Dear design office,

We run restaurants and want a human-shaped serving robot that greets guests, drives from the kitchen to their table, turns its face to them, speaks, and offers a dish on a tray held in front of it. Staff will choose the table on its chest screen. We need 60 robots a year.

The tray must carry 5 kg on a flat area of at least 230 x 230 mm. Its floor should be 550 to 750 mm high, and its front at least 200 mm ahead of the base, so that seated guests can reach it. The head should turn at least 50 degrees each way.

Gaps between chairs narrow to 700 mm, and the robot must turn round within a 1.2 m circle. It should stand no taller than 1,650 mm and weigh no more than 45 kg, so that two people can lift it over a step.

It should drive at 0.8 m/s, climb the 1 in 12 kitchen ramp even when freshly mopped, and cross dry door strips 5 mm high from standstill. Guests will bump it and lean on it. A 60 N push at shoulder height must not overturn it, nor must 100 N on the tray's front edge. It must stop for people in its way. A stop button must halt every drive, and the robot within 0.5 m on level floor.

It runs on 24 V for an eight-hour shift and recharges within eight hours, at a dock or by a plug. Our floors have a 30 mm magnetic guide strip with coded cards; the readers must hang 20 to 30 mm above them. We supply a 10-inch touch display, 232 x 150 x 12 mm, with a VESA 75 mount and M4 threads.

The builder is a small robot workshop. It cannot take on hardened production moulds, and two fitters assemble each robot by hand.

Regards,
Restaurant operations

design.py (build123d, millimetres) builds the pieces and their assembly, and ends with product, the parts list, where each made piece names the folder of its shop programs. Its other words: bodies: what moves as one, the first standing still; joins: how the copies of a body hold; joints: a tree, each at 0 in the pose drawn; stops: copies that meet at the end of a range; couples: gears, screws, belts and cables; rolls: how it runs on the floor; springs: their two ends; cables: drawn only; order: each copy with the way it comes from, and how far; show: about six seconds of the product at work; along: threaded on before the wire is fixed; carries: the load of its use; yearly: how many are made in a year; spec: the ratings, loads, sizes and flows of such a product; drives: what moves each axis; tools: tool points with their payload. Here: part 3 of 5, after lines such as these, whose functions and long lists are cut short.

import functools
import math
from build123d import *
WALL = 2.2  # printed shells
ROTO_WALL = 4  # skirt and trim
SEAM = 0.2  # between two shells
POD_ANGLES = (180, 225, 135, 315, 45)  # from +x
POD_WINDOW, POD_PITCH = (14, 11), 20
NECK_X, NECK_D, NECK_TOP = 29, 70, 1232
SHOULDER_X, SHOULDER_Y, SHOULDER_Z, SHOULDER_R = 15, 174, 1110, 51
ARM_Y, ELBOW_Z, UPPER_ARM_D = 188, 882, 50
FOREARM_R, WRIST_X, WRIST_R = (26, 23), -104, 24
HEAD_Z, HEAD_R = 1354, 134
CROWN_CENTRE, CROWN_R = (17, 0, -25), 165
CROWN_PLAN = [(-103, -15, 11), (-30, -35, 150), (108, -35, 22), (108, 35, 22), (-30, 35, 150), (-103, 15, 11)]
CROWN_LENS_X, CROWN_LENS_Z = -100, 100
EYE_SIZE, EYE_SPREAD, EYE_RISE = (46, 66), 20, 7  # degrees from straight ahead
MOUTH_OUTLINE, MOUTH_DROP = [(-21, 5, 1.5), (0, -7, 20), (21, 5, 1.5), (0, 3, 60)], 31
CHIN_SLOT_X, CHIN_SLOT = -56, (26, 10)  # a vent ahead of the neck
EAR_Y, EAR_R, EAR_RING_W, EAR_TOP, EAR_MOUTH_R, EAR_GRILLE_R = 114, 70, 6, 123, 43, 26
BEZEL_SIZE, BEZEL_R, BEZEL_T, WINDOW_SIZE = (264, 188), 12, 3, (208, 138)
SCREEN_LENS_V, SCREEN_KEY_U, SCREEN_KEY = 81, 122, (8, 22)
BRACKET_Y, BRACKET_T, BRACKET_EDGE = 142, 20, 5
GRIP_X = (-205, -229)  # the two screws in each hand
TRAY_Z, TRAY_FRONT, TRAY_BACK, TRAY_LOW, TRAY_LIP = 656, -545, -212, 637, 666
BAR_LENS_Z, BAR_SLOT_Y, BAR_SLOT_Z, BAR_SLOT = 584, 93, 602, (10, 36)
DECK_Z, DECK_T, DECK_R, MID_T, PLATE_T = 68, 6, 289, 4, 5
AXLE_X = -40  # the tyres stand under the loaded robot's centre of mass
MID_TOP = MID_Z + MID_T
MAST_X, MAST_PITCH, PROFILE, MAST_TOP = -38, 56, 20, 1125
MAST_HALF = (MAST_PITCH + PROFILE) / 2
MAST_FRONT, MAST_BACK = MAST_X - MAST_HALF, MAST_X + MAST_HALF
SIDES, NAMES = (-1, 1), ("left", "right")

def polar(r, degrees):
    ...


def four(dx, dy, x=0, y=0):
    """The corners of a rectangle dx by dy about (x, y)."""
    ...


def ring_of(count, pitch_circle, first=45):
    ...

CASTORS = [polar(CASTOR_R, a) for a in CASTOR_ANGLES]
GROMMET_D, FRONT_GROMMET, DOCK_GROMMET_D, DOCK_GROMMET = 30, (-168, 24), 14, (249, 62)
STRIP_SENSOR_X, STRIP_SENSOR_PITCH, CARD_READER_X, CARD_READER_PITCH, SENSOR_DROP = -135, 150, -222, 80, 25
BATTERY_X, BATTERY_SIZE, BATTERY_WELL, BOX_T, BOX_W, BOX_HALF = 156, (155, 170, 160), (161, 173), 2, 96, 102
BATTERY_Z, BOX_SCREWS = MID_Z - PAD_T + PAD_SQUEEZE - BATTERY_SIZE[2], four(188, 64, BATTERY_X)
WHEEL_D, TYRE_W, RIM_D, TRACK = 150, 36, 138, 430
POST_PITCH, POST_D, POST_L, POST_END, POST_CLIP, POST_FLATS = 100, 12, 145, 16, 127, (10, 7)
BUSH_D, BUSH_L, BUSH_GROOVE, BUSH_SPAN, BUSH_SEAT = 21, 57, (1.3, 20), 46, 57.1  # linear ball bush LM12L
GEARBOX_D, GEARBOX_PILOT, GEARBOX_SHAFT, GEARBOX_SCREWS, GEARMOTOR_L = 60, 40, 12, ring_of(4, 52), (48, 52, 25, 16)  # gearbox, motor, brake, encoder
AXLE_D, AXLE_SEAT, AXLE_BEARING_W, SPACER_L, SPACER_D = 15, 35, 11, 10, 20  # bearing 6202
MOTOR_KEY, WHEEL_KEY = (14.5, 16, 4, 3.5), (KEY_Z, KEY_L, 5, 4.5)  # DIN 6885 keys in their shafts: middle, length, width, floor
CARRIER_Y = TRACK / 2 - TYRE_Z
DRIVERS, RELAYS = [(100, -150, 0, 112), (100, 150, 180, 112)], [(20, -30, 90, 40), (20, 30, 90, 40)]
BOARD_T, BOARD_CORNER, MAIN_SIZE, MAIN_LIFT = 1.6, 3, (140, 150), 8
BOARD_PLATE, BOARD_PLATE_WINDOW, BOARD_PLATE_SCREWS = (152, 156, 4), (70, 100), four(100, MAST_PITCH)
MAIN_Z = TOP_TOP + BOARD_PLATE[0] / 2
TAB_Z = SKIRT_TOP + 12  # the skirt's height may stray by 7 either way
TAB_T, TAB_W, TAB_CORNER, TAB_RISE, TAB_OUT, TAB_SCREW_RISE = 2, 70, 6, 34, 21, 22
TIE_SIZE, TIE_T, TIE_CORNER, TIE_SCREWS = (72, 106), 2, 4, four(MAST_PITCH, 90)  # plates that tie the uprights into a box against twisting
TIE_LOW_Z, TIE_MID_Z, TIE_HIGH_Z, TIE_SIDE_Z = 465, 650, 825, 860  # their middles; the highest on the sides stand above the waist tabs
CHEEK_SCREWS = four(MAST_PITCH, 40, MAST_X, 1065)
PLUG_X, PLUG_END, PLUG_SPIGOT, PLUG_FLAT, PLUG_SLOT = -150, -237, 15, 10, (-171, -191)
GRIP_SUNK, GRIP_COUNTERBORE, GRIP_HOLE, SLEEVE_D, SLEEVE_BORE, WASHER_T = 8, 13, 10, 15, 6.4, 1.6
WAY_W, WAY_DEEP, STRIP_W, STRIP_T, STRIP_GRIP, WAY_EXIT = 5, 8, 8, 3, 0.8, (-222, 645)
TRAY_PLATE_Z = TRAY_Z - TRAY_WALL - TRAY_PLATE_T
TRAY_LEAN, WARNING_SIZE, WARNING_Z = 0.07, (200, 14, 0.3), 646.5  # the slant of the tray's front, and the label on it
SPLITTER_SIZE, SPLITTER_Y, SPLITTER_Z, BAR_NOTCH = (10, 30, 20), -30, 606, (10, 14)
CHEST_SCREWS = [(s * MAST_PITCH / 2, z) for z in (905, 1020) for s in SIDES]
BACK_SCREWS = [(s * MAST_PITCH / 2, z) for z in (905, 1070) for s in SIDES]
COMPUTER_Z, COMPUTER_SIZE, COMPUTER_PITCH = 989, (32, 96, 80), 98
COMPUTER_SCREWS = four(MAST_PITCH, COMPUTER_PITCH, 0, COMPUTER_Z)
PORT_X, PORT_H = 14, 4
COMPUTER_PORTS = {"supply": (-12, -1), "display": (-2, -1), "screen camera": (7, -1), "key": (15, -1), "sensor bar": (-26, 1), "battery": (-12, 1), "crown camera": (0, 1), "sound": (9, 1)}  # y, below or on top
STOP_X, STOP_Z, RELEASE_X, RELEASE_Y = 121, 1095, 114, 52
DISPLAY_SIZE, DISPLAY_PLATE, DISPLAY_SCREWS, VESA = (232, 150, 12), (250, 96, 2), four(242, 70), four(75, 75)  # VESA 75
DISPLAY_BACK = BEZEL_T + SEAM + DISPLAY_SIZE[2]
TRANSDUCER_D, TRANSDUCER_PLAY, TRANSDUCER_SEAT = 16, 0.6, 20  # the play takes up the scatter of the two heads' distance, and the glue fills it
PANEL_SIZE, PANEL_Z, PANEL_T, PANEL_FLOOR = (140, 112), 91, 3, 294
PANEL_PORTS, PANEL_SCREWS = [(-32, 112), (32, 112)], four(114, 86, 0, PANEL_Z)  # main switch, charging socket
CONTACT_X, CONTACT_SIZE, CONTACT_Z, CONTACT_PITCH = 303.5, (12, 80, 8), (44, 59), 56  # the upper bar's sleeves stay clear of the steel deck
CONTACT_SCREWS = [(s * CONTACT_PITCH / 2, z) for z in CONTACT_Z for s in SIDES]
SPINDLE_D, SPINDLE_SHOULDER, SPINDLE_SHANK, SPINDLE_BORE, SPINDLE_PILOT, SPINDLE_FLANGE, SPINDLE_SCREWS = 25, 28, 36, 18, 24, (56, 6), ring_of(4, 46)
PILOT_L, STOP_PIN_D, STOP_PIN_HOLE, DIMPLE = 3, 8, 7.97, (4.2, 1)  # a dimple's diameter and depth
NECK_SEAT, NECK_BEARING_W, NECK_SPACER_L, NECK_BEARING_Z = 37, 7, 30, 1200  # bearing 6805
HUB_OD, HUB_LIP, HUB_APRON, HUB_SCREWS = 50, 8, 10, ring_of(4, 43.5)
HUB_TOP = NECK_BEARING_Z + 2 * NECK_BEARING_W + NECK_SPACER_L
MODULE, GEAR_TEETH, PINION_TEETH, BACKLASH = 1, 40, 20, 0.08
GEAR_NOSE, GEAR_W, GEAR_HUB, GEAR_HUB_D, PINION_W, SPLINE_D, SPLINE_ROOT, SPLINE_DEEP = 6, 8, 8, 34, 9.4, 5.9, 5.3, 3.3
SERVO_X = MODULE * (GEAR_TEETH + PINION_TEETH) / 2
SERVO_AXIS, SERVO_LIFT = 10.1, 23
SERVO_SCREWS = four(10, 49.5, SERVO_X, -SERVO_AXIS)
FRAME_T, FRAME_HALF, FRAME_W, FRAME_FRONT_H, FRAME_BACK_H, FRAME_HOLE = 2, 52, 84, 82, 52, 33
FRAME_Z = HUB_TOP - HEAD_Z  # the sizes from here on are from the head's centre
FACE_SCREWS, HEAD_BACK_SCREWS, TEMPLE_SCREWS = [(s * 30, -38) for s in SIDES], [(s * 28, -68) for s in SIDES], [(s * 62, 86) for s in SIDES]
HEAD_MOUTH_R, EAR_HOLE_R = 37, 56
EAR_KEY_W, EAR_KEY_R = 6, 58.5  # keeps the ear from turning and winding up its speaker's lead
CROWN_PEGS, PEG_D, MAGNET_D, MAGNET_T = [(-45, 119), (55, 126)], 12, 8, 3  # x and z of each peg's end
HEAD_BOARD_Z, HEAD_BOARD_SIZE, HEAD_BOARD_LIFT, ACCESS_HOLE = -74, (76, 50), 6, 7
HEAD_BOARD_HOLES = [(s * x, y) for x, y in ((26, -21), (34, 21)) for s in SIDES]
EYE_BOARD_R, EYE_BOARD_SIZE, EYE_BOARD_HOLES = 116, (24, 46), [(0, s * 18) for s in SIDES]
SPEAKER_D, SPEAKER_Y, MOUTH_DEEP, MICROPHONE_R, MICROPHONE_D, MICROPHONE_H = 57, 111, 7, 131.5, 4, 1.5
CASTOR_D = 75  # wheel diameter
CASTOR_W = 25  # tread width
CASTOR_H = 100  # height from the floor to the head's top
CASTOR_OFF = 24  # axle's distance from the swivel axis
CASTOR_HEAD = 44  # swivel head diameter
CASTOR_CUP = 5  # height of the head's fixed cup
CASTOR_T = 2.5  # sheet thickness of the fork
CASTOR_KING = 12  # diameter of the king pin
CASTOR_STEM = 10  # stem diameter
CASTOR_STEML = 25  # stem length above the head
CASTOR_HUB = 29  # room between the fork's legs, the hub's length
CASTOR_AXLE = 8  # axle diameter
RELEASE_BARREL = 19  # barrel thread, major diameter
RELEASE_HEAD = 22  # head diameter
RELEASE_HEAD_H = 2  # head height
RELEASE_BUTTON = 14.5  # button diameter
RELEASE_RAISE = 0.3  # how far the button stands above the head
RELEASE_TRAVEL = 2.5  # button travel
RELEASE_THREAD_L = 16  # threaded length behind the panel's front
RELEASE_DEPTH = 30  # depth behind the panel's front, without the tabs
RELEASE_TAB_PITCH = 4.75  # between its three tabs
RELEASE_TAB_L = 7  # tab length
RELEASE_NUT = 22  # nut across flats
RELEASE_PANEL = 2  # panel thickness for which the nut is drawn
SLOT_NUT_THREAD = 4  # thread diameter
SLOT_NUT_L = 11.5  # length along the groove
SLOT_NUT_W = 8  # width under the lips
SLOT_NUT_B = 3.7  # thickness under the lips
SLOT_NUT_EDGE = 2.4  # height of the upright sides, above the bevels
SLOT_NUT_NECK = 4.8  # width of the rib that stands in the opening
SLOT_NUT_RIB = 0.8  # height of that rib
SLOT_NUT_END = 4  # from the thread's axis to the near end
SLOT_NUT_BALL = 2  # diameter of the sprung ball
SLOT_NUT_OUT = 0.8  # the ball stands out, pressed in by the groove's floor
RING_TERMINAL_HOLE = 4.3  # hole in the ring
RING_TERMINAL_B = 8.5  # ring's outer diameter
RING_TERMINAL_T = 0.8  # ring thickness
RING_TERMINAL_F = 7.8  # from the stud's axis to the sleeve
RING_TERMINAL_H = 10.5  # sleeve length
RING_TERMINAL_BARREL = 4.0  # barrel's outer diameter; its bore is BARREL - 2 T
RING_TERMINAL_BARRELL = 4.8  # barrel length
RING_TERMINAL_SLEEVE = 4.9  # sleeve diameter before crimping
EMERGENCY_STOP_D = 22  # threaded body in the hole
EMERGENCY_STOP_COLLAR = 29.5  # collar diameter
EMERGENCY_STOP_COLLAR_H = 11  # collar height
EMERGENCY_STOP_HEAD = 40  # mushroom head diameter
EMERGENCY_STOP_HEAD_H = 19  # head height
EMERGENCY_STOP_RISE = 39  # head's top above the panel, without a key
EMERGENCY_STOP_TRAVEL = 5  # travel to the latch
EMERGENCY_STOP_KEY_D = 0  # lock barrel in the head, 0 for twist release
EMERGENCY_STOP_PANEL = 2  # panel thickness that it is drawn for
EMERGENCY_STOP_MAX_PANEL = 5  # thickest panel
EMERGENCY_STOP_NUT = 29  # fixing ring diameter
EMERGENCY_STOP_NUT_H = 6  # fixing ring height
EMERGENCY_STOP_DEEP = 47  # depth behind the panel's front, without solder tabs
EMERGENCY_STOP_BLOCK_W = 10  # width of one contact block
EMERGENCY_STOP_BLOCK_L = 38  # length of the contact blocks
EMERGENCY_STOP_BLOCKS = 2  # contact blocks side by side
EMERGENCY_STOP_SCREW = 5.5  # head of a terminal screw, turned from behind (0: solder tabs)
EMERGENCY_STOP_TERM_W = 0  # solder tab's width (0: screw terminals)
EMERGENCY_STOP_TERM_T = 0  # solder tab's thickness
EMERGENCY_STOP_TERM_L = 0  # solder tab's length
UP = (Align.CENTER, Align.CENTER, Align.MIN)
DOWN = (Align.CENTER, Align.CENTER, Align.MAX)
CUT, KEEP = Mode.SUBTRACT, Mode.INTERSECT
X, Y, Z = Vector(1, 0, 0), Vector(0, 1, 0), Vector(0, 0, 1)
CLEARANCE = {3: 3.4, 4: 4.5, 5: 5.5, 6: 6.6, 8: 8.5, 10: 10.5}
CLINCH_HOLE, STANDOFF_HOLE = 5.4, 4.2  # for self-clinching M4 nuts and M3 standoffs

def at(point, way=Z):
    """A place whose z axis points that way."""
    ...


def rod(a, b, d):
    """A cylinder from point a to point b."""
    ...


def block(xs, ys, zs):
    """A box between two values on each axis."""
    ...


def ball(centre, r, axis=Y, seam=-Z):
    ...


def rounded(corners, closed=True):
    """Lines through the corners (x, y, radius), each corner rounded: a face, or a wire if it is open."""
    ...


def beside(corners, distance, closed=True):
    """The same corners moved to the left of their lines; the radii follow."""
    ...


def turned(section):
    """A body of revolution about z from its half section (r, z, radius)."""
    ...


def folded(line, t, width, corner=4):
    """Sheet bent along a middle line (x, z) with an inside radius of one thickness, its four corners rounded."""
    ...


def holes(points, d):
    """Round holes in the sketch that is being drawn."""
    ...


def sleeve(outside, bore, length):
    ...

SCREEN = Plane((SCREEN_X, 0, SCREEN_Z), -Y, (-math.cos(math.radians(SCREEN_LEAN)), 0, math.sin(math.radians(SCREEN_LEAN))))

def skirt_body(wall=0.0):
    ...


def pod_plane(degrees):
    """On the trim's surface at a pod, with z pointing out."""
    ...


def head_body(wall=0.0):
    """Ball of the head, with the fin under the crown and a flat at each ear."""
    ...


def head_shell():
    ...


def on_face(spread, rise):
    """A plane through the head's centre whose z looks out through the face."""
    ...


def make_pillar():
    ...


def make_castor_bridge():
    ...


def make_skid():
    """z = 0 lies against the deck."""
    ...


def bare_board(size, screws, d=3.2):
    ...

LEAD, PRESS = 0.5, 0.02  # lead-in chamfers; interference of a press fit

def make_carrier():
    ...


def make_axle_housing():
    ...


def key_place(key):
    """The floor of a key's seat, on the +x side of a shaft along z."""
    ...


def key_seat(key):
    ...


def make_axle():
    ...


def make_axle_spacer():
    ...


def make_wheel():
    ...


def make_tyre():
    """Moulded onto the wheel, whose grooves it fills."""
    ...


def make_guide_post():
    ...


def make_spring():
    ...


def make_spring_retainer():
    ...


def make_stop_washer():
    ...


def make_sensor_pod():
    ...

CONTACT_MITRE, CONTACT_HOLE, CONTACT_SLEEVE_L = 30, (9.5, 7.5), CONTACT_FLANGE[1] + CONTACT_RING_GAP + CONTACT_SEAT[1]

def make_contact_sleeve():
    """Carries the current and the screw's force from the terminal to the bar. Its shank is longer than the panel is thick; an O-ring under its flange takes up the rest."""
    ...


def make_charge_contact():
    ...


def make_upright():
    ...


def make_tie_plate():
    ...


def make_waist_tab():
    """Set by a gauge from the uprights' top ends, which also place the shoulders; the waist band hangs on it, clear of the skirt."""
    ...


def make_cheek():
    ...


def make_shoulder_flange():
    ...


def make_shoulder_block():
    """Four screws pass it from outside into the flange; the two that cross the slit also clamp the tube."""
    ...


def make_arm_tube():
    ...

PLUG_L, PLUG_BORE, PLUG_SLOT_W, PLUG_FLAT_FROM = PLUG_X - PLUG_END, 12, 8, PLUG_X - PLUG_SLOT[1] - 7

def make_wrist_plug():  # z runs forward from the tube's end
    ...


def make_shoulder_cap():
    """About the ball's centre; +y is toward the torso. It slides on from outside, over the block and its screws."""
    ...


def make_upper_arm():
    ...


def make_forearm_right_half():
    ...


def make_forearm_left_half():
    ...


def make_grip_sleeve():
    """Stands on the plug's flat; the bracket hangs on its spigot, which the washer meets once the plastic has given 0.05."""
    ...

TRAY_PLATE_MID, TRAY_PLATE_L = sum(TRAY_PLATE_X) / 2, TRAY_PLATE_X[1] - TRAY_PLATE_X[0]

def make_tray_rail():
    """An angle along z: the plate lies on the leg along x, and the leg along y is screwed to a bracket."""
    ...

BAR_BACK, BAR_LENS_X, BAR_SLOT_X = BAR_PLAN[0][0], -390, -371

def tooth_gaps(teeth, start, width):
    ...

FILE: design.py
PINION_BORE, PINION_SEAT, CHIP_ROOM, PINION_TURN = 3.2, 5.5, 0.7, 180 / PINION_TEETH


def spline_corners(play, first=0):
    """The 25-tooth spline of a standard servo; with play, its socket."""
    tips, roots = ring_of(25, SPLINE_D + play, first), ring_of(25, SPLINE_ROOT + play, first + 180 / 25)
    return [p for pair in zip(tips, roots) for p in pair]


PINION_SOCKET = spline_corners(0.06, 90 - PINION_TURN)


def pinion_blank():
    bore, seat, tip, floor = PINION_BORE / 2, PINION_SEAT / 2, MODULE * (PINION_TEETH / 2 + 1), PINION_W - SPLINE_DEEP - CHIP_ROOM
    return turned([(bore, 0), (tip, 0), (tip, PINION_W), (seat, PINION_W), (seat, floor), (bore, floor)])


def make_pinion():
    with BuildPart() as pinion:
        add(pinion_blank())
        add(tooth_gaps(PINION_TEETH, 0, PINION_W), mode=CUT)
        with BuildSketch(Plane.XY.offset(PINION_W)):
            Polygon(*PINION_SOCKET, align=None)
        extrude(amount=-SPLINE_DEEP, mode=CUT)
    return pinion.part


FRAME_LINE = [(s * (FRAME_HALF - FRAME_T / 2), z) for s, z in ((-1, FRAME_FRONT_H), (-1, FRAME_T / 2), (1, FRAME_T / 2), (1, FRAME_BACK_H))]
FRAME_HOLES = ([((0, 0, 0), Z, FRAME_HOLE)] + [((x, y, 0), Z, CLEARANCE[3]) for x, y in HUB_SCREWS] + [((-FRAME_HALF, y, z - FRAME_Z), X, CLEARANCE[4]) for y, z in FACE_SCREWS]
               + [((FRAME_HALF, y, z - FRAME_Z), -X, CLINCH_HOLE) for y, z in HEAD_BACK_SCREWS]
               + [((x, y, 0), Z, STANDOFF_HOLE) for x, y in SERVO_SCREWS] + [((-FRAME_HALF, y, HEAD_BOARD_Z + z - FRAME_Z), X, STANDOFF_HOLE) for y, z in HEAD_BOARD_HOLES]
               + [((FRAME_HALF, y, HEAD_BOARD_Z + z - FRAME_Z), -X, ACCESS_HOLE) for y, z in HEAD_BOARD_HOLES[:2]])  # a driver reaches the board's lower screws through the last two


def make_head_frame():
    with BuildPart() as frame:
        add(folded(FRAME_LINE, FRAME_T, FRAME_W))
        add([rod(p, Vector(p) + way * FRAME_T, d) for p, way, d in FRAME_HOLES], mode=CUT)
    return frame.part


def make_head_board():
    return bare_board(HEAD_BOARD_SIZE, HEAD_BOARD_HOLES)


def make_eye_board():
    return bare_board(EYE_BOARD_SIZE, EYE_BOARD_HOLES, 2.7)


# ---------------------------------------------------------------- head, about its centre
def eye_prism(grow):
    with BuildPart() as prism:
        with BuildSketch(Plane.XY.offset(HEAD_R - 24)):
            Ellipse(EYE_SIZE[0] / 2 + grow, EYE_SIZE[1] / 2 + grow)
        extrude(amount=30)
    return prism.part


def mouth_prism(grow):
    return Solid.extrude(Plane.XY.offset(HEAD_R - MOUTH_DEEP) * rounded(beside(MOUTH_OUTLINE, -grow)), Z * 2 * MOUTH_DEEP)


def peg_cup(x, z):
    """A cup under the crown, and the holes in it for the crown's peg and a magnet."""
    cup = rod((x, 0, z - MAGNET_T - 2), (x, 0, 200), PEG_D + 5) & head_body(1)
    return cup, [rod((x, 0, z), (x, 0, 200), PEG_D + 3 * SEAM), rod((x, 0, z - MAGNET_T), (x, 0, z), MAGNET_D + SEAM)]


def make_face_shell():
    room, origin = HEAD_R - WALL, (0, 0, 0)
    with BuildPart() as face:
        add(head_shell())
        add(block((-200, -SEAM / 2), (-200, 200), (-200, 200)), mode=KEEP)
        add(block((-EAR_KEY_R - 2 * SEAM, 0), (-HEAD_R, HEAD_R), (-EAR_KEY_W / 2 - SEAM, EAR_KEY_W / 2 + SEAM)), mode=CUT)  # notches for the ears' keys
        lip = Plane.YZ * turned([(room - 2, -6), (room + 1, -6), (room + 1, -SEAM), (room - 0.4, -SEAM), (room - 0.4, 4), (room - 2, 4)])  # under the rear shell's edge
        add([lip & block((-9, 9), (s * 44, s * 104), (-200, 200)) for s in SIDES])
        for s in SIDES:
            eye = on_face(s * EYE_SPREAD, EYE_RISE)
            add((eye * eye_prism(2.5) & ball(origin, HEAD_R - 1)) - ball(origin, room - 1.6))  # ledge for the lens
            add([eye * eye_prism(-3), eye * eye_prism(0.1) - ball(origin, HEAD_R - 1.6)], mode=CUT)
        add(on_face(0, -MOUTH_DROP) * mouth_prism(0.1), mode=CUT)
        with BuildSketch(Plane.XY.offset(-HEAD_R)):
            with Locations((CHIN_SLOT_X, 0)):
                SlotOverall(*CHIN_SLOT)
        extrude(amount=HEAD_R / 4, mode=CUT)
        for points, x, d, bore, deep in ((FACE_SCREWS, -FRAME_HALF, 11, 5, 9), (TEMPLE_SCREWS, 0, 8, 2.8, 12)):  # bosses
            add([rod((x, y, z), (-HEAD_R, y, z), d) & ball(origin, HEAD_R - 1) for y, z in points])
            add([rod((x, y, z), (x - deep, y, z), bore) for y, z in points], mode=CUT)
        cup, bores = peg_cup(*CROWN_PEGS[0])
        add(cup)
        add(bores, mode=CUT)
        add(block((CROWN_LENS_X + 1, CROWN_LENS_X + 44), (-9, 9), (CROWN_LENS_Z - 20, 200)), mode=CUT)  # the crown's camera reaches in here
    return face.part

def make_head_back():
    with BuildPart() as back:
        add(head_shell())
        add(block((SEAM / 2, 200), (-200, 200), (-200, 200)), mode=KEEP)
        for points, x, floor, bore in ((HEAD_BACK_SCREWS, FRAME_HALF, 4, CLEARANCE[4]), (TEMPLE_SCREWS, 0, 3, 3.8)):
            add([rod((x, y, z), (HEAD_R, y, z), 12) & ball((0, 0, 0), HEAD_R - 1) for y, z in points])
            add([rod((x + start, y, z), (HEAD_R, y, z), d) for y, z in points for start, d in ((floor, 8.5), (-1, bore))], mode=CUT)
        cup, bores = peg_cup(*CROWN_PEGS[1])
        add(cup)
        add(bores, mode=CUT)
    return back.part


def make_crown():
    lens = Vector(CROWN_LENS_X, 0, CROWN_LENS_Z)
    with BuildPart() as crown:
        with BuildSketch(Plane.XY.offset(HEAD_R / 2)):
            add(rounded(CROWN_PLAN))
        extrude(amount=HEAD_R)
        add(ball(CROWN_CENTRE, CROWN_R), mode=KEEP)
        add([ball(CROWN_CENTRE, CROWN_R - WALL + 0.05), ball((0, 0, 0), HEAD_R + 0.05)], mode=CUT)
        add(at(lens, X) * turned([(0, 0), (8.5, 0, 1.5), (8.5, 24), (0, 24)]))
        add(rod(lens, lens + X * 30, 12.1), mode=CUT)
        for x, z in CROWN_PEGS:  # each holds a magnet
            add(rod((x, 0, z), (x, 0, 200), PEG_D) & ball(CROWN_CENTRE, CROWN_R - 0.5))
            add(rod((x, 0, z), (x, 0, z + MAGNET_T), MAGNET_D + SEAM), mode=CUT)
    return crown.part


def make_eye():
    """z looks out from the head's centre."""
    with BuildPart() as eye:
        add(eye_prism(0))
        add(ball((0, 0, 0), HEAD_R + 0.4), mode=KEEP)
        add(ball((0, 0, 0), HEAD_R - 1.55), mode=CUT)
        for x, y in EYE_BOARD_HOLES:  # posts for the lamp board
            add(rod((x, y, EYE_BOARD_R + BOARD_T), (x, y, HEAD_R + 1), 5.5) & ball((0, 0, 0), HEAD_R - 0.5))
            add(rod((x, y, EYE_BOARD_R), (x, y, EYE_BOARD_R + 8), 1.8), mode=CUT)
    return eye.part


def make_mouth():
    """Carries the microphone."""
    with BuildPart() as mouth:
        add(mouth_prism(0))
        add(ball((0, 0, 0), HEAD_R + 0.3), mode=KEEP)
        add([rod((0, 0, HEAD_R - MOUTH_DEEP), (0, 0, z), d) for z, d in ((MICROPHONE_R + MICROPHONE_H, MICROPHONE_D + 0.1), (HEAD_R + 1, 2.5))], mode=CUT)
    return mouth.part


def make_ear():
    """z is the distance from the head's middle plane. Its groove takes the edges of both head shells, and its key, at -y, a notch in the face."""
    rim, neck, inside = EAR_R - EAR_RING_W, EAR_HOLE_R - 0.3, EAR_Y - WALL - SEAM
    with BuildPart() as ear:
        add(turned([(EAR_MOUTH_R, EAR_TOP - 4), (EAR_MOUTH_R, EAR_TOP, 1.5), (rim - 6, EAR_TOP - 1, 10), (rim, EAR_Y + 4, 3), (rim, EAR_Y + 0.1), (neck, EAR_Y + 0.1), (neck, inside), (neck + 3, inside),
                    (neck + 3, inside - 1.6), (neck - 2, inside - 1.6), (neck - 2, EAR_TOP - 4)]))
        with BuildSketch(Plane.XY.offset(inside)):  # key
            add(rounded([(-EAR_KEY_W / 2, 1 - neck), (-EAR_KEY_W / 2, -EAR_KEY_R, LEAD), (EAR_KEY_W / 2, -EAR_KEY_R, LEAD), (EAR_KEY_W / 2, 1 - neck)]))
        extrude(amount=EAR_Y + 0.1 - inside)
    return ear.part


def make_ear_ring():
    r = EAR_R - EAR_RING_W + 0.05
    return turned([(r, EAR_Y + 0.1), (EAR_R, EAR_Y + 0.1), (EAR_R - 0.5, EAR_Y + 2, 1), (r, EAR_Y + 4)])


def make_ear_cone():
    """Carries the loudspeaker behind its grille."""
    seat, top, r = SPEAKER_D / 2 + 0.05, EAR_TOP - 4.05, EAR_GRILLE_R
    with BuildPart() as cone:
        add(turned([(0, SPEAKER_Y + 1), (r - 1, SPEAKER_Y + 1), (r - 1, SPEAKER_Y), (seat, SPEAKER_Y), (seat, SPEAKER_Y - 3), (seat + 1.8, SPEAKER_Y - 3), (seat + 1.8, SPEAKER_Y + 1.5), (EAR_MOUTH_R, top - 2),
                    (EAR_MOUTH_R + 4, top - 2), (EAR_MOUTH_R + 4, top), (EAR_MOUTH_R - 2, top), (r + 8, top - 2), (r + 6, top - 0.5, 1), (r + 3, top - 1.5, 1), (r, SPEAKER_Y + 2.6), (0, SPEAKER_Y + 2.6)]))
        with Locations((0, 0), *[p for k in (1, 2, 3) for p in ring_of(6 * k, 14 * k, 0)]):
            Hole(1.2)
    return cone.part


# ---------------------------------------------------------------- bought parts
def with_hex_socket(section, flats, top, deep):
    with BuildPart() as screw:
        add(turned(section))
        with BuildSketch(Plane.XY.offset(top)):
            RegularPolygon(flats / 2, 6, major_radius=False)
        extrude(amount=-deep, mode=CUT)
    return screw.part


def shank(d, length):
    return [(0, -length), (0.39 * d, -length), (d / 2, 0.11 * d - length), (d / 2, 0)]


@functools.cache
def cap_screw(d, length):  # ISO 4762
    r, flats = {3: (2.75, 2.5), 4: (3.5, 3), 5: (4.25, 4), 6: (5, 5)}[d]
    return with_hex_socket([*shank(d, length), (r, 0), (r, 0.9 * d), (0.9 * r, d), (0, d)], flats, d, 0.55 * d)


@functools.cache
def button_screw(d, length):  # ISO 7380
    r, flats = {3: (2.85, 2), 4: (3.8, 2.5), 5: (4.75, 3), 6: (5.25, 4)}[d]
    return with_hex_socket([*shank(d, length), (r, 0), (r, 0.1 * d), (0.8 * r, 0.35 * d), (0.65 * flats, 0.55 * d), (0, 0.55 * d)], flats, 0.55 * d, 0.33 * d)


@functools.cache
def tapping_screw(d, length):
    with BuildPart() as screw:
        add(turned([(0, -length), (0.1 * d, -length), (d / 2, 0.8 * d - length), (d / 2, 0), (0.95 * d, 0), (0.95 * d, 0.48 * d), (0.64 * d, 0.83 * d), (0, 0.83 * d)]))
        with Locations((0, 0, 0.83 * d)):
            for turn in (0, 90):
                Box(d, 0.2 * d, d, rotation=(0, 0, turn), mode=CUT)
    return screw.part


@functools.cache
def set_screw(d, length):  # ISO 4026
    return with_hex_socket([*shank(d, length), (0, 0)], d / 2, 0, d / 2)


@functools.cache
def dowel(d, length):  # ISO 2338
    return turned([(0, 0), (0.4 * d, 0), (d / 2, 0.1 * d), (d / 2, length - 0.1 * d), (0.4 * d, length), (0, length)])


@functools.cache
def insert(d, length):  # brass, heat-set
    return turned([(d / 2, -length), (d / 2 + 0.5, -length), (d / 2 + 0.5, 0), (d / 2, 0)])


def hexagon(flats, high, bore):
    with BuildPart() as nut:
        with BuildSketch():
            RegularPolygon(flats / 2, 6, major_radius=False)
            holes([(0, 0)], bore)
        extrude(amount=high)
    return nut.part


@functools.cache
def lock_nut(d):  # ISO 10511
    flats, metal, high = {4: (7, 3.2, 5), 8: (13, 6.8, 9.2), 10: (16, 8.4, 11.4)}[d]
    with BuildPart() as nut:
        add(hexagon(flats, metal, d))
        add(turned([(d / 2, metal), (0.47 * flats, metal), (0.4 * flats, high), (d / 2, high)]))
    return nut.part


def clinch_stud(d, length):
    return turned([(0, 0), (d / 2, 0), (d / 2, length - 0.12 * d), (0.39 * d, length), (0, length)])


@functools.cache
def clinch_nut():  # M4
    return turned([(2, -0.9), (CLINCH_HOLE / 2, -0.9), (CLINCH_HOLE / 2, 0), (3.95, 0), (3.95, 2), (2, 2)])


def make_board_standoff():
    with BuildPart() as pillar:
        add(hexagon(5.5, MAIN_LIFT, 3))
        add(rod((0, 0, -5), (0, 0, MAIN_LIFT - 7), 3))
    return pillar.part


def make_magnet():
    return Solid.make_cylinder(MAGNET_D / 2, MAGNET_T)


def bearing_rings(bore, race, outside, width):
    return sleeve(race, bore, width), turned([(race / 2 + 0.1, 0.3), (outside / 2 - 2, 0.3), (outside / 2 - 2, 0), (outside / 2, 0, 0.5), (outside / 2, width, 0.5), (outside / 2 - 2, width),
                                              (outside / 2 - 2, width - 0.3), (race / 2 + 0.1, width - 0.3)])


def circlip(inside, outside, t, lug_r, lug=2.4):
    with BuildPart() as clip:
        with BuildSketch():
            Circle(outside / 2)
            holes([(0, 0)], inside)
            lugs = [polar(lug_r, 180 + s * math.degrees(math.asin((lug + 1.2) / lug_r))) for s in SIDES]
            with Locations(*lugs):
                Circle(lug)
            holes(lugs, 2)
            with Locations((-lug_r, 0)):
                Rectangle(lug_r, 3, mode=CUT)
        extrude(amount=t)
    return clip.part


def parallel_key(length, size):  # DIN 6885 A
    with BuildPart() as key:
        with BuildSketch():
            SlotOverall(length, size)
        extrude(amount=size)
        chamfer([e for face in key.faces().filter_by(Plane.XY) for e in face.edges()], 0.2)
    return key.part


def make_guide_bush():
    bore, r, (wide, root) = POST_D / 2 + 0.02, BUSH_D / 2, BUSH_GROOVE
    groove = (BUSH_L - BUSH_SPAN) / 2
    end = [(bore, 0.6), (r - 1.8, 0.6), (r - 1.8, 0), (r - 0.4, 0), (r, 0.4), (r, groove), (root / 2, groove), (root / 2, groove + wide), (r, groove + wide)]
    return turned(end + [(x, BUSH_L - z) for x, z in end[::-1]])


def make_ring_terminal_terminal():
    with BuildPart() as terminal:
        with BuildSketch():
            Circle(RING_TERMINAL_B / 2)
            with Locations((RING_TERMINAL_F / 2 - 0.1, 0)):
                Rectangle(RING_TERMINAL_F - 0.2, 0.85 * RING_TERMINAL_BARREL)  # the neck, which runs into the barrel
            Circle(RING_TERMINAL_HOLE / 2, mode=Mode.SUBTRACT)
        extrude(amount=RING_TERMINAL_T)
        with BuildSketch(Plane.YZ.offset(RING_TERMINAL_F - 0.8)):
            with Locations((0, RING_TERMINAL_BARREL / 2)):
                Circle(RING_TERMINAL_BARREL / 2)
                Circle(RING_TERMINAL_BARREL / 2 - RING_TERMINAL_T, mode=Mode.SUBTRACT)
        extrude(amount=RING_TERMINAL_BARRELL)
    return terminal.part


def make_ring_terminal_sleeve():
    with BuildPart() as sleeve:
        with BuildSketch(Plane.YZ.offset(RING_TERMINAL_F)):
            with Locations((0, RING_TERMINAL_BARREL / 2)):
                Circle(RING_TERMINAL_SLEEVE / 2)
                Circle(RING_TERMINAL_BARREL / 2 + 0.03, mode=Mode.SUBTRACT)
        extrude(amount=RING_TERMINAL_H)
        fillet(sleeve.edges().filter_by(GeomType.CIRCLE).group_by(Axis.X)[-1].sort_by(SortBy.RADIUS)[-1], 0.2)
    return sleeve.part


LUG_WIRE = (RING_TERMINAL_F + RING_TERMINAL_H, 0, RING_TERMINAL_BARREL / 2)
WRIST_SOCKET_L, LEAD_PLUG_L, LEAD_PLUG_NOSE = PLUG_FLAT, ARM_Y - PLUG_FLAT - BRACKET_Y - STRIP_T, (5, 5)


def make_wrist_socket():
    """Its mouth is z = 0, and the lead leaves at its side."""
    d, deep = LEAD_PLUG_NOSE
    with BuildPart() as socket:
        Cylinder(PLUG_SLOT_W / 2 - 0.05, WRIST_SOCKET_L, align=DOWN)
        add(rod((0, 0, 0), (0, 0, -deep - 0.2), d + 0.05) - block((d / 2 - 0.6, d), (-d, d), (-d - deep, 0)), mode=CUT)
    return socket.part


def make_lead_plug():
    d, deep = LEAD_PLUG_NOSE
    with BuildPart() as plug:
        Cylinder(PLUG_SLOT_W / 2 - 0.5, LEAD_PLUG_L, align=UP)
        add(rod((0, 0, 0), (0, 0, -deep), d) - block((d / 2 - 0.65, d), (-d, d), (-d - deep, 0)))  # the flat keys it
    return plug.part


def grommet(panel, d=GROMMET_D):
    r = d / 2
    return turned([(r - 3, -2), (r + 0.5, -2), (r + 1.5, 0), (r, 0), (r, panel), (r + 3, panel), (r + 3, panel + 2, 1), (r - 3, panel + 2)])


GLANDS = [(0, 34, -88), (0, 29, -112), (0, 28, -133)]  # keyed sockets of motor, brake and encoder


def make_gearmotor():
    gearbox, motor, brake, encoder = GEARMOTOR_L
    with BuildPart() as unit:
        add(turned([(0, -gearbox), (GEARBOX_D / 2, -gearbox), (GEARBOX_D / 2, 0), (GEARBOX_PILOT / 2 - 0.02, 0), (GEARBOX_PILOT / 2 - 0.02, 3), (6.1, 3), (6.1, -10.2), (0, -10.2)]))
        with BuildSketch(Plane.XY.offset(-gearbox)):
            RectangleRounded(57, 57, 9)
        extrude(amount=-motor)
        add([rod((0, 0, -gearbox - motor), (0, 0, -gearbox - motor - length), d) for length, d in ((brake, 46), (brake + encoder, 44))])
        add([rod((x, 20, z), (x, top, z), 10) for x, top, z in GLANDS])
        add([rod((x, y, 0), (x, y, -11), 5) for x, y in GEARBOX_SCREWS], mode=CUT)
    return unit.part


def make_gearmotor_shaft():
    with BuildPart() as shaft:
        add(turned([(0, -10), (5.99, -10), (5.99, 23.5), (5.5, 24), (0, 24)]))
        add(key_seat(MOTOR_KEY), mode=CUT)
    return shaft.part


def deck_module(size, pitch, terminals):
    """A cased unit with two screw ears and terminals (x, y) on its top."""
    with BuildPart() as unit:
        with BuildSketch():
            RectangleRounded(pitch + 12, min(size[1], 24), 4)
            holes(ring_of(2, pitch, 0), CLEARANCE[4])
        extrude(amount=3)
        with BuildSketch():
            RectangleRounded(*size[:2], 2)
        extrude(amount=size[2])
        with Locations(*[(x, y, size[2]) for x, y in terminals]):
            Box(7, 7, TERMINAL_H, align=UP)
    return unit.part


TERMINAL_H = 5
DRIVER_UNIT = ((100, 60, 28), [(-38, 22), (0, 22), (26, 22), (38, 22)])  # signals, motor, minus, plus
FUSE_UNIT = ((44, 18, 20), [(15, 0), (-15, 0)])
BREAKER_UNIT = ((48, 18, 36), [(16, 0), (-16, 0)])
RELAY_UNIT = ((28, 28, 28), [(0, -9), (-9, 0), (9, 0), (0, 9), (9, -9)])  # in, out, out, coil, out
BUS_UNIT = ((104, 22, 14), [(x, 0) for x in range(-45, 46, 10)])  # four plus, six minus
JUNCTION_UNIT = ((44, 24, 18), [(14, -6), (14, 6), (0, 6), (0, -6), (-14, 6), (-14, -6)])  # five pods, loom
GUARD_UNIT = ((44, 24, 18), [*[(x, 0) for x in range(-15, 16, 10)], (0, 8)])  # dock minus, dock plus, socket, battery, dock signal
CELLS_UNIT = ((56, 30, 55), [(0, 0)])


def make_motor_driver():
    (length, width, high), terminals = DRIVER_UNIT
    with BuildPart() as driver:
        add(deck_module((length, width, high), DRIVERS[0][3], terminals))
        add([block((-length, length), (y, y + 4), (high - 9, high)) for y in range(-27, 10, 7)], mode=CUT)  # cooling fins
    return driver.part


BATTERY_PLUG_X, BATTERY_PLUGS, BATTERY_PLUG_H = 62, (-12, 40, 22, 2), 6  # keyed sockets on its top, in the middle deck's notch: y of minus, plus, charge and data


def make_battery():
    with BuildPart() as pack:
        Box(*BATTERY_SIZE, align=UP)
        fillet(pack.edges(), 4)
        with Locations(*[(BATTERY_PLUG_X, y, BATTERY_SIZE[2]) for y in BATTERY_PLUGS]):
            Box(10, 10, BATTERY_PLUG_H, align=UP)
    return pack.part


def floor_sensor(size, pitch):
    """Hangs below z = 0 by two ears."""
    with BuildPart() as sensor:
        with BuildSketch():
            RectangleRounded(16, pitch + 14, 4)
            holes(ring_of(2, pitch, 90), CLEARANCE[4])
        extrude(amount=-6)
        Box(*size, align=DOWN)
    return sensor.part


def make_ultrasonic_sensor():
    with BuildPart() as sensor:
        with GridLocations(0, POD_PITCH, 1, 2):
            Cylinder(TRANSDUCER_D / 2, 11, align=DOWN)
        with BuildSketch(Plane.XY.offset(-11)):
            Rectangle(8, POD_PITCH)
            with GridLocations(0, POD_PITCH, 1, 2):
                Circle(9)
        extrude(amount=-BOARD_T)
        add(block((-3, 3), (-5, 5), (-12, -19)))
    return sensor.part


SOCKET_TAG_PITCH = 6


def make_main_switch():
    with BuildPart() as switch:
        add(turned([(0, -17), (11.45, -17), (11.45, -4), (11.95, -2.05), (11.45, -2.05), (11.45, 0), (13, 0), (13, 2.2, 1), (9.8, 2.2), (9.8, 1), (0, 1)]))
        add(at((0, 0, 0.5), (0, 0.12, 1)) * Solid.make_cylinder(9.4, 3))
        with GridLocations(0, 7, 1, 2):
            Box(6.3, 0.8, 25, align=DOWN)
    return switch.part


def make_charge_socket():
    with BuildPart() as socket:
        add(turned([(0, -18), (5, -18), (5, -10), (6, -10), (6, 0), (7, 0), (7, 2), (2.8, 2), (2.8, -9), (1.25, -9), (1.25, 0), (0, 0)]))
        with GridLocations(0, SOCKET_TAG_PITCH, 1, 2), Locations((0, 0, -18)):  # one tag for the charge, and one for the contact that the plug opens
            Box(5, 1, 3, align=DOWN)
    return socket.part


def make_computer():
    deep, wide, high = COMPUTER_SIZE
    with BuildPart() as computer:
        add(block((0, deep), (-wide / 2, wide / 2), (-high / 2, high / 2)))
        add([block((deep - 7, deep), (y - 2, y + 2), (-high, high)) for y in range(-40, 41, 8)], mode=CUT)  # cooling fins
        with BuildSketch(Plane.YZ):
            RectangleRounded(MAST_PITCH + 16, COMPUTER_PITCH + 14, 4)
            holes(four(MAST_PITCH, COMPUTER_PITCH), CLEARANCE[4])
        extrude(amount=2)
        add([block((PORT_X - 4, PORT_X + 4), (y - 3.5, y + 3.5), (0, s * (high / 2 + PORT_H))) for y, s in COMPUTER_PORTS.values()])
    return computer.part


def make_display():
    with BuildPart() as display:
        Box(*DISPLAY_SIZE, align=UP)
        add(block((-14, 14), (-6, 6), (-6, 0)))  # plug for video, touch and power
        add([rod((u, v, 0), (u, v, 6), 4) for u, v in VESA], mode=CUT)
    return display.part


def make_camera():
    """Looks along -z from z = 0."""
    return turned([(0, 1), (3, 0.6), (4, 0), (6, 0), (6, 26), (0, 26)])


def make_screen_camera():
    with BuildPart() as camera:
        Cylinder(3.5, BEZEL_T - 0.5, align=UP)
        Box(40, 9, 5, align=DOWN)
    return camera.part


def make_screen_key():
    with BuildPart() as key:
        with BuildSketch():
            SlotOverall(SCREEN_KEY[1], SCREEN_KEY[0], rotation=90)
        extrude(amount=BEZEL_T - 0.5)
        Box(7, 30, 4, align=DOWN)
    return key.part


def make_infrared_sensor():
    with BuildPart() as sensor:
        with BuildSketch(Plane.YZ):
            RectangleRounded(*BAR_SLOT, 2)
        extrude(amount=14)
    return sensor.part


SERVO_LEAD = Vector(-33, 0, -22)


def make_servo():
    """Output along +z; the ears' underside is z = 0."""
    with BuildPart() as case:
        with BuildSketch(Plane.XY.offset(-26.7)):
            with Locations((-SERVO_AXIS, 0)):
                RectangleRounded(40.4, 20, 1)
        extrude(amount=36.7)
        with BuildSketch():
            with Locations((-SERVO_AXIS, 0)):
                RectangleRounded(56, 20, 1.6)
            holes(four(49.5, 10, -SERVO_AXIS), 3.4)
        extrude(amount=2.5)
        add([rod(Z * 10, Z * 11.6, 13), rod(SERVO_LEAD, SERVO_LEAD + X * 3, 5)])
        add(rod(Z * 9.6, Z * 12, SPLINE_D + 0.2), mode=CUT)
    return case.part


def make_servo_output():
    with BuildPart() as output:
        with BuildSketch(Plane.XY.offset(9.7)):
            Polygon(*spline_corners(0), align=None)
        extrude(amount=5.7)
        add(rod(Z * 10.6, Z * 16, 3), mode=CUT)
    return output.part


def make_speaker():
    r = SPEAKER_D / 2
    return turned([(0, -17), (14.5, -17), (14.5, -9.5), (22.9, -9.5), (r - 3.8, -1.5), (r, -1.5), (r, 0), (r - 3.5, 0), (r - 3.5, -1), (r - 8, -1), (10.5, -8), (0, -5.5)])


def make_microphone():
    return turned([(0, 0), (MICROPHONE_D / 2, 0), (MICROPHONE_D / 2, MICROPHONE_H, 0.3), (0, MICROPHONE_H)])


def make_castor_head():
    with BuildPart() as head:
        Cylinder(CASTOR_HEAD / 2, CASTOR_CUP, align=DOWN)
        fillet(head.edges().sort_by(Axis.Z)[-1], CASTOR_CUP * 0.5)
        Cylinder(CASTOR_KING / 2, CASTOR_CUP + CASTOR_T + 2.4, align=DOWN)
        with Locations((0, 0, -CASTOR_CUP - CASTOR_T - 0.4)):
            Cylinder(CASTOR_KING / 2 + 2.5, 2, align=DOWN)  # the king pin's riveted end, under the fork
        Cylinder(CASTOR_STEM / 2, CASTOR_STEML, align=UP)
        chamfer(head.edges().sort_by(Axis.Z)[-1], 1)
    return head.part


def make_castor_fork():
    top, axle = -CASTOR_CUP - 0.2, CASTOR_D / 2 - CASTOR_H
    with BuildPart() as fork:
        with BuildSketch(Plane.XY.offset(top)):
            Circle(CASTOR_HEAD / 2)
            Rectangle(CASTOR_HEAD * 0.7, CASTOR_HUB + 2 * CASTOR_T)
        extrude(amount=-CASTOR_T)
        for s in SIDES:  # the legs trail back to the axle
            with BuildSketch(Plane.XZ.offset(s * (CASTOR_HUB + CASTOR_T) / 2)):
                with Locations((0, top - CASTOR_T / 2)):
                    Rectangle(CASTOR_HEAD * 0.7, CASTOR_T)
                with Locations((CASTOR_OFF, axle)):
                    Circle(CASTOR_AXLE * 1.3)
                make_hull()
            extrude(amount=CASTOR_T / 2, both=True)
        with Locations(Location((CASTOR_OFF, 0, axle), (90, 0, 0))):
            Cylinder(CASTOR_AXLE * 0.85, CASTOR_HUB + 2 * CASTOR_T + CASTOR_AXLE * 0.8)  # axle heads
            Cylinder(CASTOR_AXLE * 0.85, CASTOR_HUB, mode=CUT)
            Cylinder(CASTOR_AXLE / 2, CASTOR_HUB)
        Cylinder(CASTOR_KING / 2 + 0.1, 2 * (CASTOR_CUP + CASTOR_T + 0.2), mode=CUT)
    return fork.part


def make_castor_wheel():
    with BuildPart() as wheel:
        with Locations(Location((CASTOR_OFF, 0, CASTOR_D / 2 - CASTOR_H), (90, 0, 0))):
            Cylinder(CASTOR_D / 2, CASTOR_W)
            fillet(wheel.edges().filter_by(GeomType.CIRCLE), CASTOR_W * 0.2)
            Cylinder(CASTOR_D * 0.37, CASTOR_W, mode=CUT)
            Cylinder(CASTOR_D * 0.37, CASTOR_W * 0.5)  # the wheel's web, set in from the tread
            Cylinder(CASTOR_AXLE * 1.15, CASTOR_HUB - 0.4)
            Cylinder(CASTOR_AXLE / 2 + 0.1, CASTOR_HUB, mode=CUT)
    return wheel.part


def make_release_body():
    with BuildPart() as body:
        Cylinder(RELEASE_HEAD / 2, RELEASE_HEAD_H, align=UP)
        chamfer(body.edges().sort_by(Axis.Z)[-1], 0.8)
        Cylinder(RELEASE_BARREL / 2, RELEASE_THREAD_L, align=DOWN)
        Cylinder(RELEASE_BARREL / 2 - 1, RELEASE_DEPTH, align=DOWN)  # plastic switch block
        with Locations((0, 0, -RELEASE_DEPTH)), GridLocations(RELEASE_TAB_PITCH, 0, 3, 1):
            Box(0.5, 2.8, RELEASE_TAB_L, align=DOWN)
        with Locations((0, 0, RELEASE_HEAD_H - 2.6 - RELEASE_TRAVEL)):
            Cylinder(RELEASE_BUTTON / 2 + 0.1, 9, align=UP, mode=CUT)
    return body.part


def make_release_button():
    with BuildPart() as button:
        with Locations((0, 0, RELEASE_HEAD_H - 2.5)):
            Cylinder(RELEASE_BUTTON / 2, 2.5 + RELEASE_RAISE, align=UP)
        fillet(button.edges().sort_by(Axis.Z)[-1], 0.25)
    return button.part


def make_release_nut():
    with BuildPart() as nut:
        with BuildSketch(Plane.XY.offset(-RELEASE_PANEL)):
            RegularPolygon(RELEASE_NUT / 2, 6, major_radius=False)
            Circle(RELEASE_BARREL / 2 + 0.04, mode=CUT)
        extrude(amount=-3)
    return nut.part


def make_slot_nut_nut():
    low = SLOT_NUT_W / 2 - (SLOT_NUT_B - SLOT_NUT_EDGE)  # half the width of the underside, between 45 degree bevels
    with BuildPart() as nut:
        with BuildSketch(Plane.YZ.offset(-SLOT_NUT_END)):
            with BuildLine():
                Polyline((-SLOT_NUT_W / 2, 0), (-SLOT_NUT_W / 2, -SLOT_NUT_EDGE), (-low, -SLOT_NUT_B), (low, -SLOT_NUT_B), (SLOT_NUT_W / 2, -SLOT_NUT_EDGE), (SLOT_NUT_W / 2, 0),
                         (SLOT_NUT_NECK / 2, 0), (SLOT_NUT_NECK / 2, SLOT_NUT_RIB), (-SLOT_NUT_NECK / 2, SLOT_NUT_RIB), (-SLOT_NUT_NECK / 2, 0), close=True)
            make_face()
        extrude(amount=SLOT_NUT_L)
        with Locations((SLOT_NUT_L - SLOT_NUT_END - SLOT_NUT_BALL / 2 - 0.6, 0, SLOT_NUT_BALL / 2 - SLOT_NUT_B - SLOT_NUT_OUT)):
            Sphere(SLOT_NUT_BALL / 2)  # the sprung ball, which presses on the groove's floor
        Cylinder(SLOT_NUT_THREAD / 2, 4 * SLOT_NUT_B, mode=Mode.SUBTRACT)
    return nut.part


def make_emergency_stop_body():
    with BuildPart() as body:
        Cylinder(EMERGENCY_STOP_COLLAR / 2, EMERGENCY_STOP_COLLAR_H, align=(Align.CENTER, Align.CENTER, Align.MIN))
        fillet(body.edges().group_by(Axis.Z)[-1], 1.2)
        Cylinder(EMERGENCY_STOP_D / 2, EMERGENCY_STOP_MAX_PANEL + EMERGENCY_STOP_NUT_H + 2, rotation=(180, 0, 0), align=(Align.CENTER, Align.CENTER, Align.MIN))
        with Locations((0, 0, EMERGENCY_STOP_COLLAR_H)):
            Cylinder(0.41 * EMERGENCY_STOP_D + 0.15, 2 * EMERGENCY_STOP_TRAVEL + 2, mode=Mode.SUBTRACT)  # the head's stem slides here
    return body.part


def make_emergency_stop_head():
    with BuildPart() as head:
        with Locations((0, 0, EMERGENCY_STOP_RISE - EMERGENCY_STOP_HEAD_H / 2)):
            Cylinder(EMERGENCY_STOP_HEAD / 2, EMERGENCY_STOP_HEAD_H)
        fillet(head.edges().group_by(Axis.Z)[-1], 0.5 * EMERGENCY_STOP_HEAD_H)
        fillet(head.edges().group_by(Axis.Z)[0], 1.5)
        with Locations((0, 0, EMERGENCY_STOP_COLLAR_H - 0.8)):
            Cylinder(0.41 * EMERGENCY_STOP_D, EMERGENCY_STOP_RISE - EMERGENCY_STOP_COLLAR_H - 2, align=(Align.CENTER, Align.CENTER, Align.MIN))
        if EMERGENCY_STOP_KEY_D:
            with Locations((0, 0, EMERGENCY_STOP_RISE - 1)):
                Cylinder(EMERGENCY_STOP_KEY_D / 2, 5, align=(Align.CENTER, Align.CENTER, Align.MIN))
            with Locations((0, 0, EMERGENCY_STOP_RISE + 4)):
                Box(2, 0.55 * EMERGENCY_STOP_KEY_D, 6, mode=Mode.SUBTRACT)  # keyway
        else:
            with BuildSketch(Plane.XY.offset(EMERGENCY_STOP_RISE)):  # arrows that show the way to turn
                for a in (0, 120, 240):
                    SlotArc(CenterArc((0, 0), 0.19 * EMERGENCY_STOP_HEAD, a, 60), 0.035 * EMERGENCY_STOP_HEAD)
                    with Locations(Location((0.19 * EMERGENCY_STOP_HEAD * math.cos(math.radians(a)), 0.19 * EMERGENCY_STOP_HEAD * math.sin(math.radians(a)), 0), (0, 0, a + 30))):
                        RegularPolygon(0.07 * EMERGENCY_STOP_HEAD, 3)
            extrude(amount=-0.7, mode=Mode.SUBTRACT)
    return head.part


def make_emergency_stop_nut():
    with BuildPart() as nut:
        with Locations((0, 0, -EMERGENCY_STOP_PANEL - EMERGENCY_STOP_NUT_H / 2)):
            Cylinder(EMERGENCY_STOP_NUT / 2, EMERGENCY_STOP_NUT_H)
            with PolarLocations(EMERGENCY_STOP_NUT / 2, 12):
                Cylinder(0.05 * EMERGENCY_STOP_NUT, EMERGENCY_STOP_NUT_H, mode=Mode.SUBTRACT)
            Cylinder(EMERGENCY_STOP_D / 2, EMERGENCY_STOP_NUT_H, mode=Mode.SUBTRACT)
    return nut.part


def make_emergency_stop_contacts():
    top = -EMERGENCY_STOP_MAX_PANEL - EMERGENCY_STOP_NUT_H - 2
    with BuildPart() as contacts:
        with Locations((0, 0, top - 3)):
            Box(EMERGENCY_STOP_COLLAR, EMERGENCY_STOP_COLLAR, 6)  # coupling on the body's end
        fillet(contacts.edges().filter_by(Axis.Z), 2)
        with Locations((0, 0, (top - 6 - EMERGENCY_STOP_DEEP) / 2)):
            with GridLocations(EMERGENCY_STOP_BLOCK_W, 0, EMERGENCY_STOP_BLOCKS, 1):
                Box(EMERGENCY_STOP_BLOCK_W - 0.3, EMERGENCY_STOP_BLOCK_L, EMERGENCY_STOP_DEEP + top - 6)
        if EMERGENCY_STOP_SCREW:
            with GridLocations(EMERGENCY_STOP_BLOCK_W, EMERGENCY_STOP_BLOCK_L, EMERGENCY_STOP_BLOCKS, 2):
                with Locations((0, 0, 8 - EMERGENCY_STOP_DEEP)):
                    Box(4.5, 12, 4.5, mode=Mode.SUBTRACT)  # the wire goes in at the block's end
            with GridLocations(EMERGENCY_STOP_BLOCK_W, EMERGENCY_STOP_BLOCK_L - 10, EMERGENCY_STOP_BLOCKS, 2):
                with Locations((0, 0, -EMERGENCY_STOP_DEEP)):
                    Cylinder(EMERGENCY_STOP_SCREW / 2 + 0.5, 6, mode=Mode.SUBTRACT)
                with Locations((0, 0, 2.2 - EMERGENCY_STOP_DEEP)):
                    Cylinder(EMERGENCY_STOP_SCREW / 2, 2.4)  # terminal screw, sunk
                with Locations((0, 0, 1 - EMERGENCY_STOP_DEEP)):
                    Box(EMERGENCY_STOP_SCREW, 1, 1.6, mode=Mode.SUBTRACT)
        else:
            with Locations((0, 0, -EMERGENCY_STOP_DEEP - EMERGENCY_STOP_TERM_L / 2)):
                with GridLocations(EMERGENCY_STOP_BLOCK_W, EMERGENCY_STOP_BLOCK_L - 1.6 * EMERGENCY_STOP_TERM_W, EMERGENCY_STOP_BLOCKS, 2):
                    Box(EMERGENCY_STOP_TERM_W, EMERGENCY_STOP_TERM_T, EMERGENCY_STOP_TERM_L)
    return contacts.part


# ---------------------------------------------------------------- places
MODULES = [Pos(AXLE_X, 0) * Rot(0, 0, turn) * Plane((0, -CARRIER_Y, WHEEL_D / 2), X, -Y).location for turn in (0, 180)]  # left, right
KEYED = [m * Rot(0, 0, 90) for m in MODULES]  # keys upward
TRAILING = [Pos(x, y, CASTOR_H) for x, y in CASTORS]
PODS = [pod_plane(a).location for a in POD_ANGLES]
HANDS = [Plane((WRIST_X, s * ARM_Y, ELBOW_Z), Y * s, -X).location for s in SIDES]
ELBOWS = [Pos(SHOULDER_X, s * ARM_Y, ELBOW_Z) for s in SIDES]
BLOCKS = [Pos(SHOULDER_X, s * ARM_Y, SHOULDER_Z) * Rot(0, 0, 90 + 90 * s) for s in SIDES]
GRIPS = [at((x, s * (BRACKET_Y + GRIP_SUNK), ELBOW_Z), -Y * s) for s in SIDES for x in GRIP_X]
WRIST = Plane((PLUG_SLOT[1], PLUG_FLAT - ARM_Y, ELBOW_Z), Z, Y).location
RAILS = [Plane((TRAY_PLATE_MID, s * BRACKET_Y, TRAY_PLATE_Z), -Y * s, X * s).location for s in SIDES]
CONTACT_SEATS = [Plane((CONTACT_X - CONTACT_SLEEVE_L, y, z), (0, -y, 0), -X).location for y, z in CONTACT_SCREWS]
LUGS = CONTACT_SEATS[::2]  # minus, plus
CONTACT_WASHERS = [seat * Pos(0, 0, RING_TERMINAL_T * (seat in LUGS)) for seat in CONTACT_SEATS]
HEAD = Pos(NECK_X, 0, HEAD_Z)
EARS = [HEAD * Plane((0, 0, 0), Z * s, Y * s).location for s in SIDES]

EYES = [HEAD * on_face(s * EYE_SPREAD, EYE_RISE).location for s in SIDES]
MOUTH = HEAD * on_face(0, -MOUTH_DROP).location
SERVO = Plane((NECK_X + SERVO_X, 0, HUB_TOP + FRAME_T + SERVO_LIFT + 2.5), Y, -Z).location
HEAD_BOARD = HEAD * Plane((FRAME_T + HEAD_BOARD_LIFT - FRAME_HALF, 0, HEAD_BOARD_Z), Y, X).location
BOARD_SEAT = Plane((MAST_BACK, 0, MAIN_Z), -Z, X).location
MAIN_BOARD = BOARD_SEAT * Pos(0, 0, BOARD_PLATE[2] + MAIN_LIFT)
STOP, RELEASE = (Plane((x, y, STOP_Z), Y, X).location for x, y in ((STOP_X, 0), (RELEASE_X, RELEASE_Y)))
DISPLAY = SCREEN.location * Pos(0, 0, -DISPLAY_BACK)
BATTERY = Pos(BATTERY_X, 0, BATTERY_Z)
SWITCH, SOCKET = [Plane((PANEL_FLOOR, y, z), Y, X).location for y, z in PANEL_PORTS]
SPLITTER = Pos(BAR_BACK - WALL - SPLITTER_SIZE[0] / 2, SPLITTER_Y, SPLITTER_Z)
WARNING = Plane((TRAY_FRONT + 2 - TRAY_LEAN * (TRAY_LIP - WARNING_Z), 0, WARNING_Z), -Y, (-1, 0, TRAY_LEAN)).location
SET_SCREW_R = SPINDLE_D / 2 - DIMPLE[1] - 0.32 + 6  # its tip lies in the dimple's cone
# Tie plates, under the skirt and above it: the way that the mast's face looks, and the height. The board plate closes the lowest ring at the back
LOWER_TIES = [(way, TIE_LOW_Z) for way in (-X, Y, -Y)] + [(way, TIE_MID_Z) for way in (X, -X, Y, -Y)]
UPPER_TIES = [(way, TIE_HIGH_Z) for way in (X, -X)] + [(way, TIE_SIDE_Z) for way in (Y, -Y)]
TIES = [Plane(Vector(MAST_X, 0, z) + way * MAST_HALF, Z.cross(way), way) for way, z in LOWER_TIES + UPPER_TIES]
# Screws into the uprights' slots: the point on the upright's face, and the way that the face looks.
TAB_SLOTS = [((MAST_X + i * MAST_PITCH / 2, s * MAST_HALF, TAB_Z + TAB_SCREW_RISE), Y * s) for s in SIDES for i in SIDES]
CHEEK_SLOTS = [((x, s * MAST_HALF, z), Y * s) for s in SIDES for x, z in CHEEK_SCREWS]
CHEST_SLOTS = [((MAST_FRONT, y, z), -X) for y, z in CHEST_SCREWS]
BACK_SLOTS = [((MAST_BACK, y, z), X) for y, z in BACK_SCREWS]
COMPUTER_SLOTS = [((MAST_BACK, y, z), X) for y, z in COMPUTER_SCREWS]
BOARD_SLOTS = [((MAST_BACK, y, MAIN_Z - x), X) for x, y in BOARD_PLATE_SCREWS]
TIE_SLOTS = [(tuple(tie.from_local_coords(p)), tie.z_dir) for tie in TIES for p in TIE_SCREWS]
SLOTS = sorted(BOARD_SLOTS + TIE_SLOTS + TAB_SLOTS + CHEEK_SLOTS + CHEST_SLOTS + BACK_SLOTS + COMPUTER_SLOTS, key=lambda slot: slot[0][2])


def on_deck(unit):
    return Pos(unit[0], unit[1], MID_TOP) * Rot(0, 0, unit[2])


def over(points, z, way=Z):
    return [at((x, y, z), way) for x, y in points]


def inside_skirt(place, head):
    """The place moved inward along its axis until a screw's head lies on the skirt's inner face."""
    wall, way = max(skirt_body(ROTO_WALL).faces(), key=lambda f: f.area), -place.z_axis.direction
    rim = [(place * Pos(*p)).position for p in ring_of(8, head)]
    deep = max(min((hit - p).length for hit, _ in wall.find_intersection_points(Axis(p, way))) for p in rim)
    return place * at((0, 0, -deep), -Z)


def in_slots(slots, clamped):
    return [at(Vector(p) + way * clamped, way) for p, way in slots]


if __name__ == "__main__":
    bridge, castor_head, castor_fork, castor_wheel, skid = make_castor_bridge(), make_castor_head(), make_castor_fork(), make_castor_wheel(), make_skid()
    pillar, post, spring, retainer, stop_washer = make_pillar(), make_guide_post(), make_spring(), make_spring_retainer(), make_stop_washer()
    carrier, bush, housing, axle, axle_spacer, wheel, tyre = make_carrier(), make_guide_bush(), make_axle_housing(), make_axle(), make_axle_spacer(), make_wheel(), make_tyre()
    motor_key, wheel_key = (key_place(key) * parallel_key(*key[1:3]) for key in (MOTOR_KEY, WHEEL_KEY))
    gearmotor, gearmotor_shaft, wheel_washer, axle_clip = make_gearmotor(), make_gearmotor_shaft(), sleeve(18, 6.4, WASHER_T), circlip(31, 37, 1.5, 15)
    axle_inner, axle_outer = bearing_rings(AXLE_D, 21.4, AXLE_SEAT, AXLE_BEARING_W)
    neck_inner, neck_outer = bearing_rings(SPINDLE_D, 28.8, NECK_SEAT, NECK_BEARING_W)
    motor_grommet, sensor_spacer, driver, board_standoff = grommet(MID_T), sleeve(10, 4.2, SENSOR_DROP), make_motor_driver(), make_board_standoff()
    upright, slot_nut, tie_plate, tab, cheek, flange = make_upright(), make_slot_nut_nut(), make_tie_plate(), make_waist_tab(), make_cheek(), make_shoulder_flange()
    pod, ultrasonic, contact, infrared, camera = make_sensor_pod(), make_ultrasonic_sensor(), make_charge_contact(), make_infrared_sensor(), make_camera()
    shoulder_block, cap, arm_tube, plug, upper_arm = make_shoulder_block(), make_shoulder_cap(), make_arm_tube(), make_wrist_plug(), make_upper_arm()
    left_half, right_half = make_forearm_left_half(), make_forearm_right_half()
    eye, eye_board, ear, ear_ring, ear_cone, speaker = make_eye(), make_eye_board(), make_ear(), make_ear_ring(), make_ear_cone(), make_speaker()
    servo_standoff, head_standoff = (sleeve(STANDOFF_HOLE, 3, FRAME_T + lift) for lift in (SERVO_LIFT, HEAD_BOARD_LIFT))
    magnet, grip_sleeve, rail, contact_sleeve = make_magnet(), make_grip_sleeve(), make_tray_rail(), make_contact_sleeve()
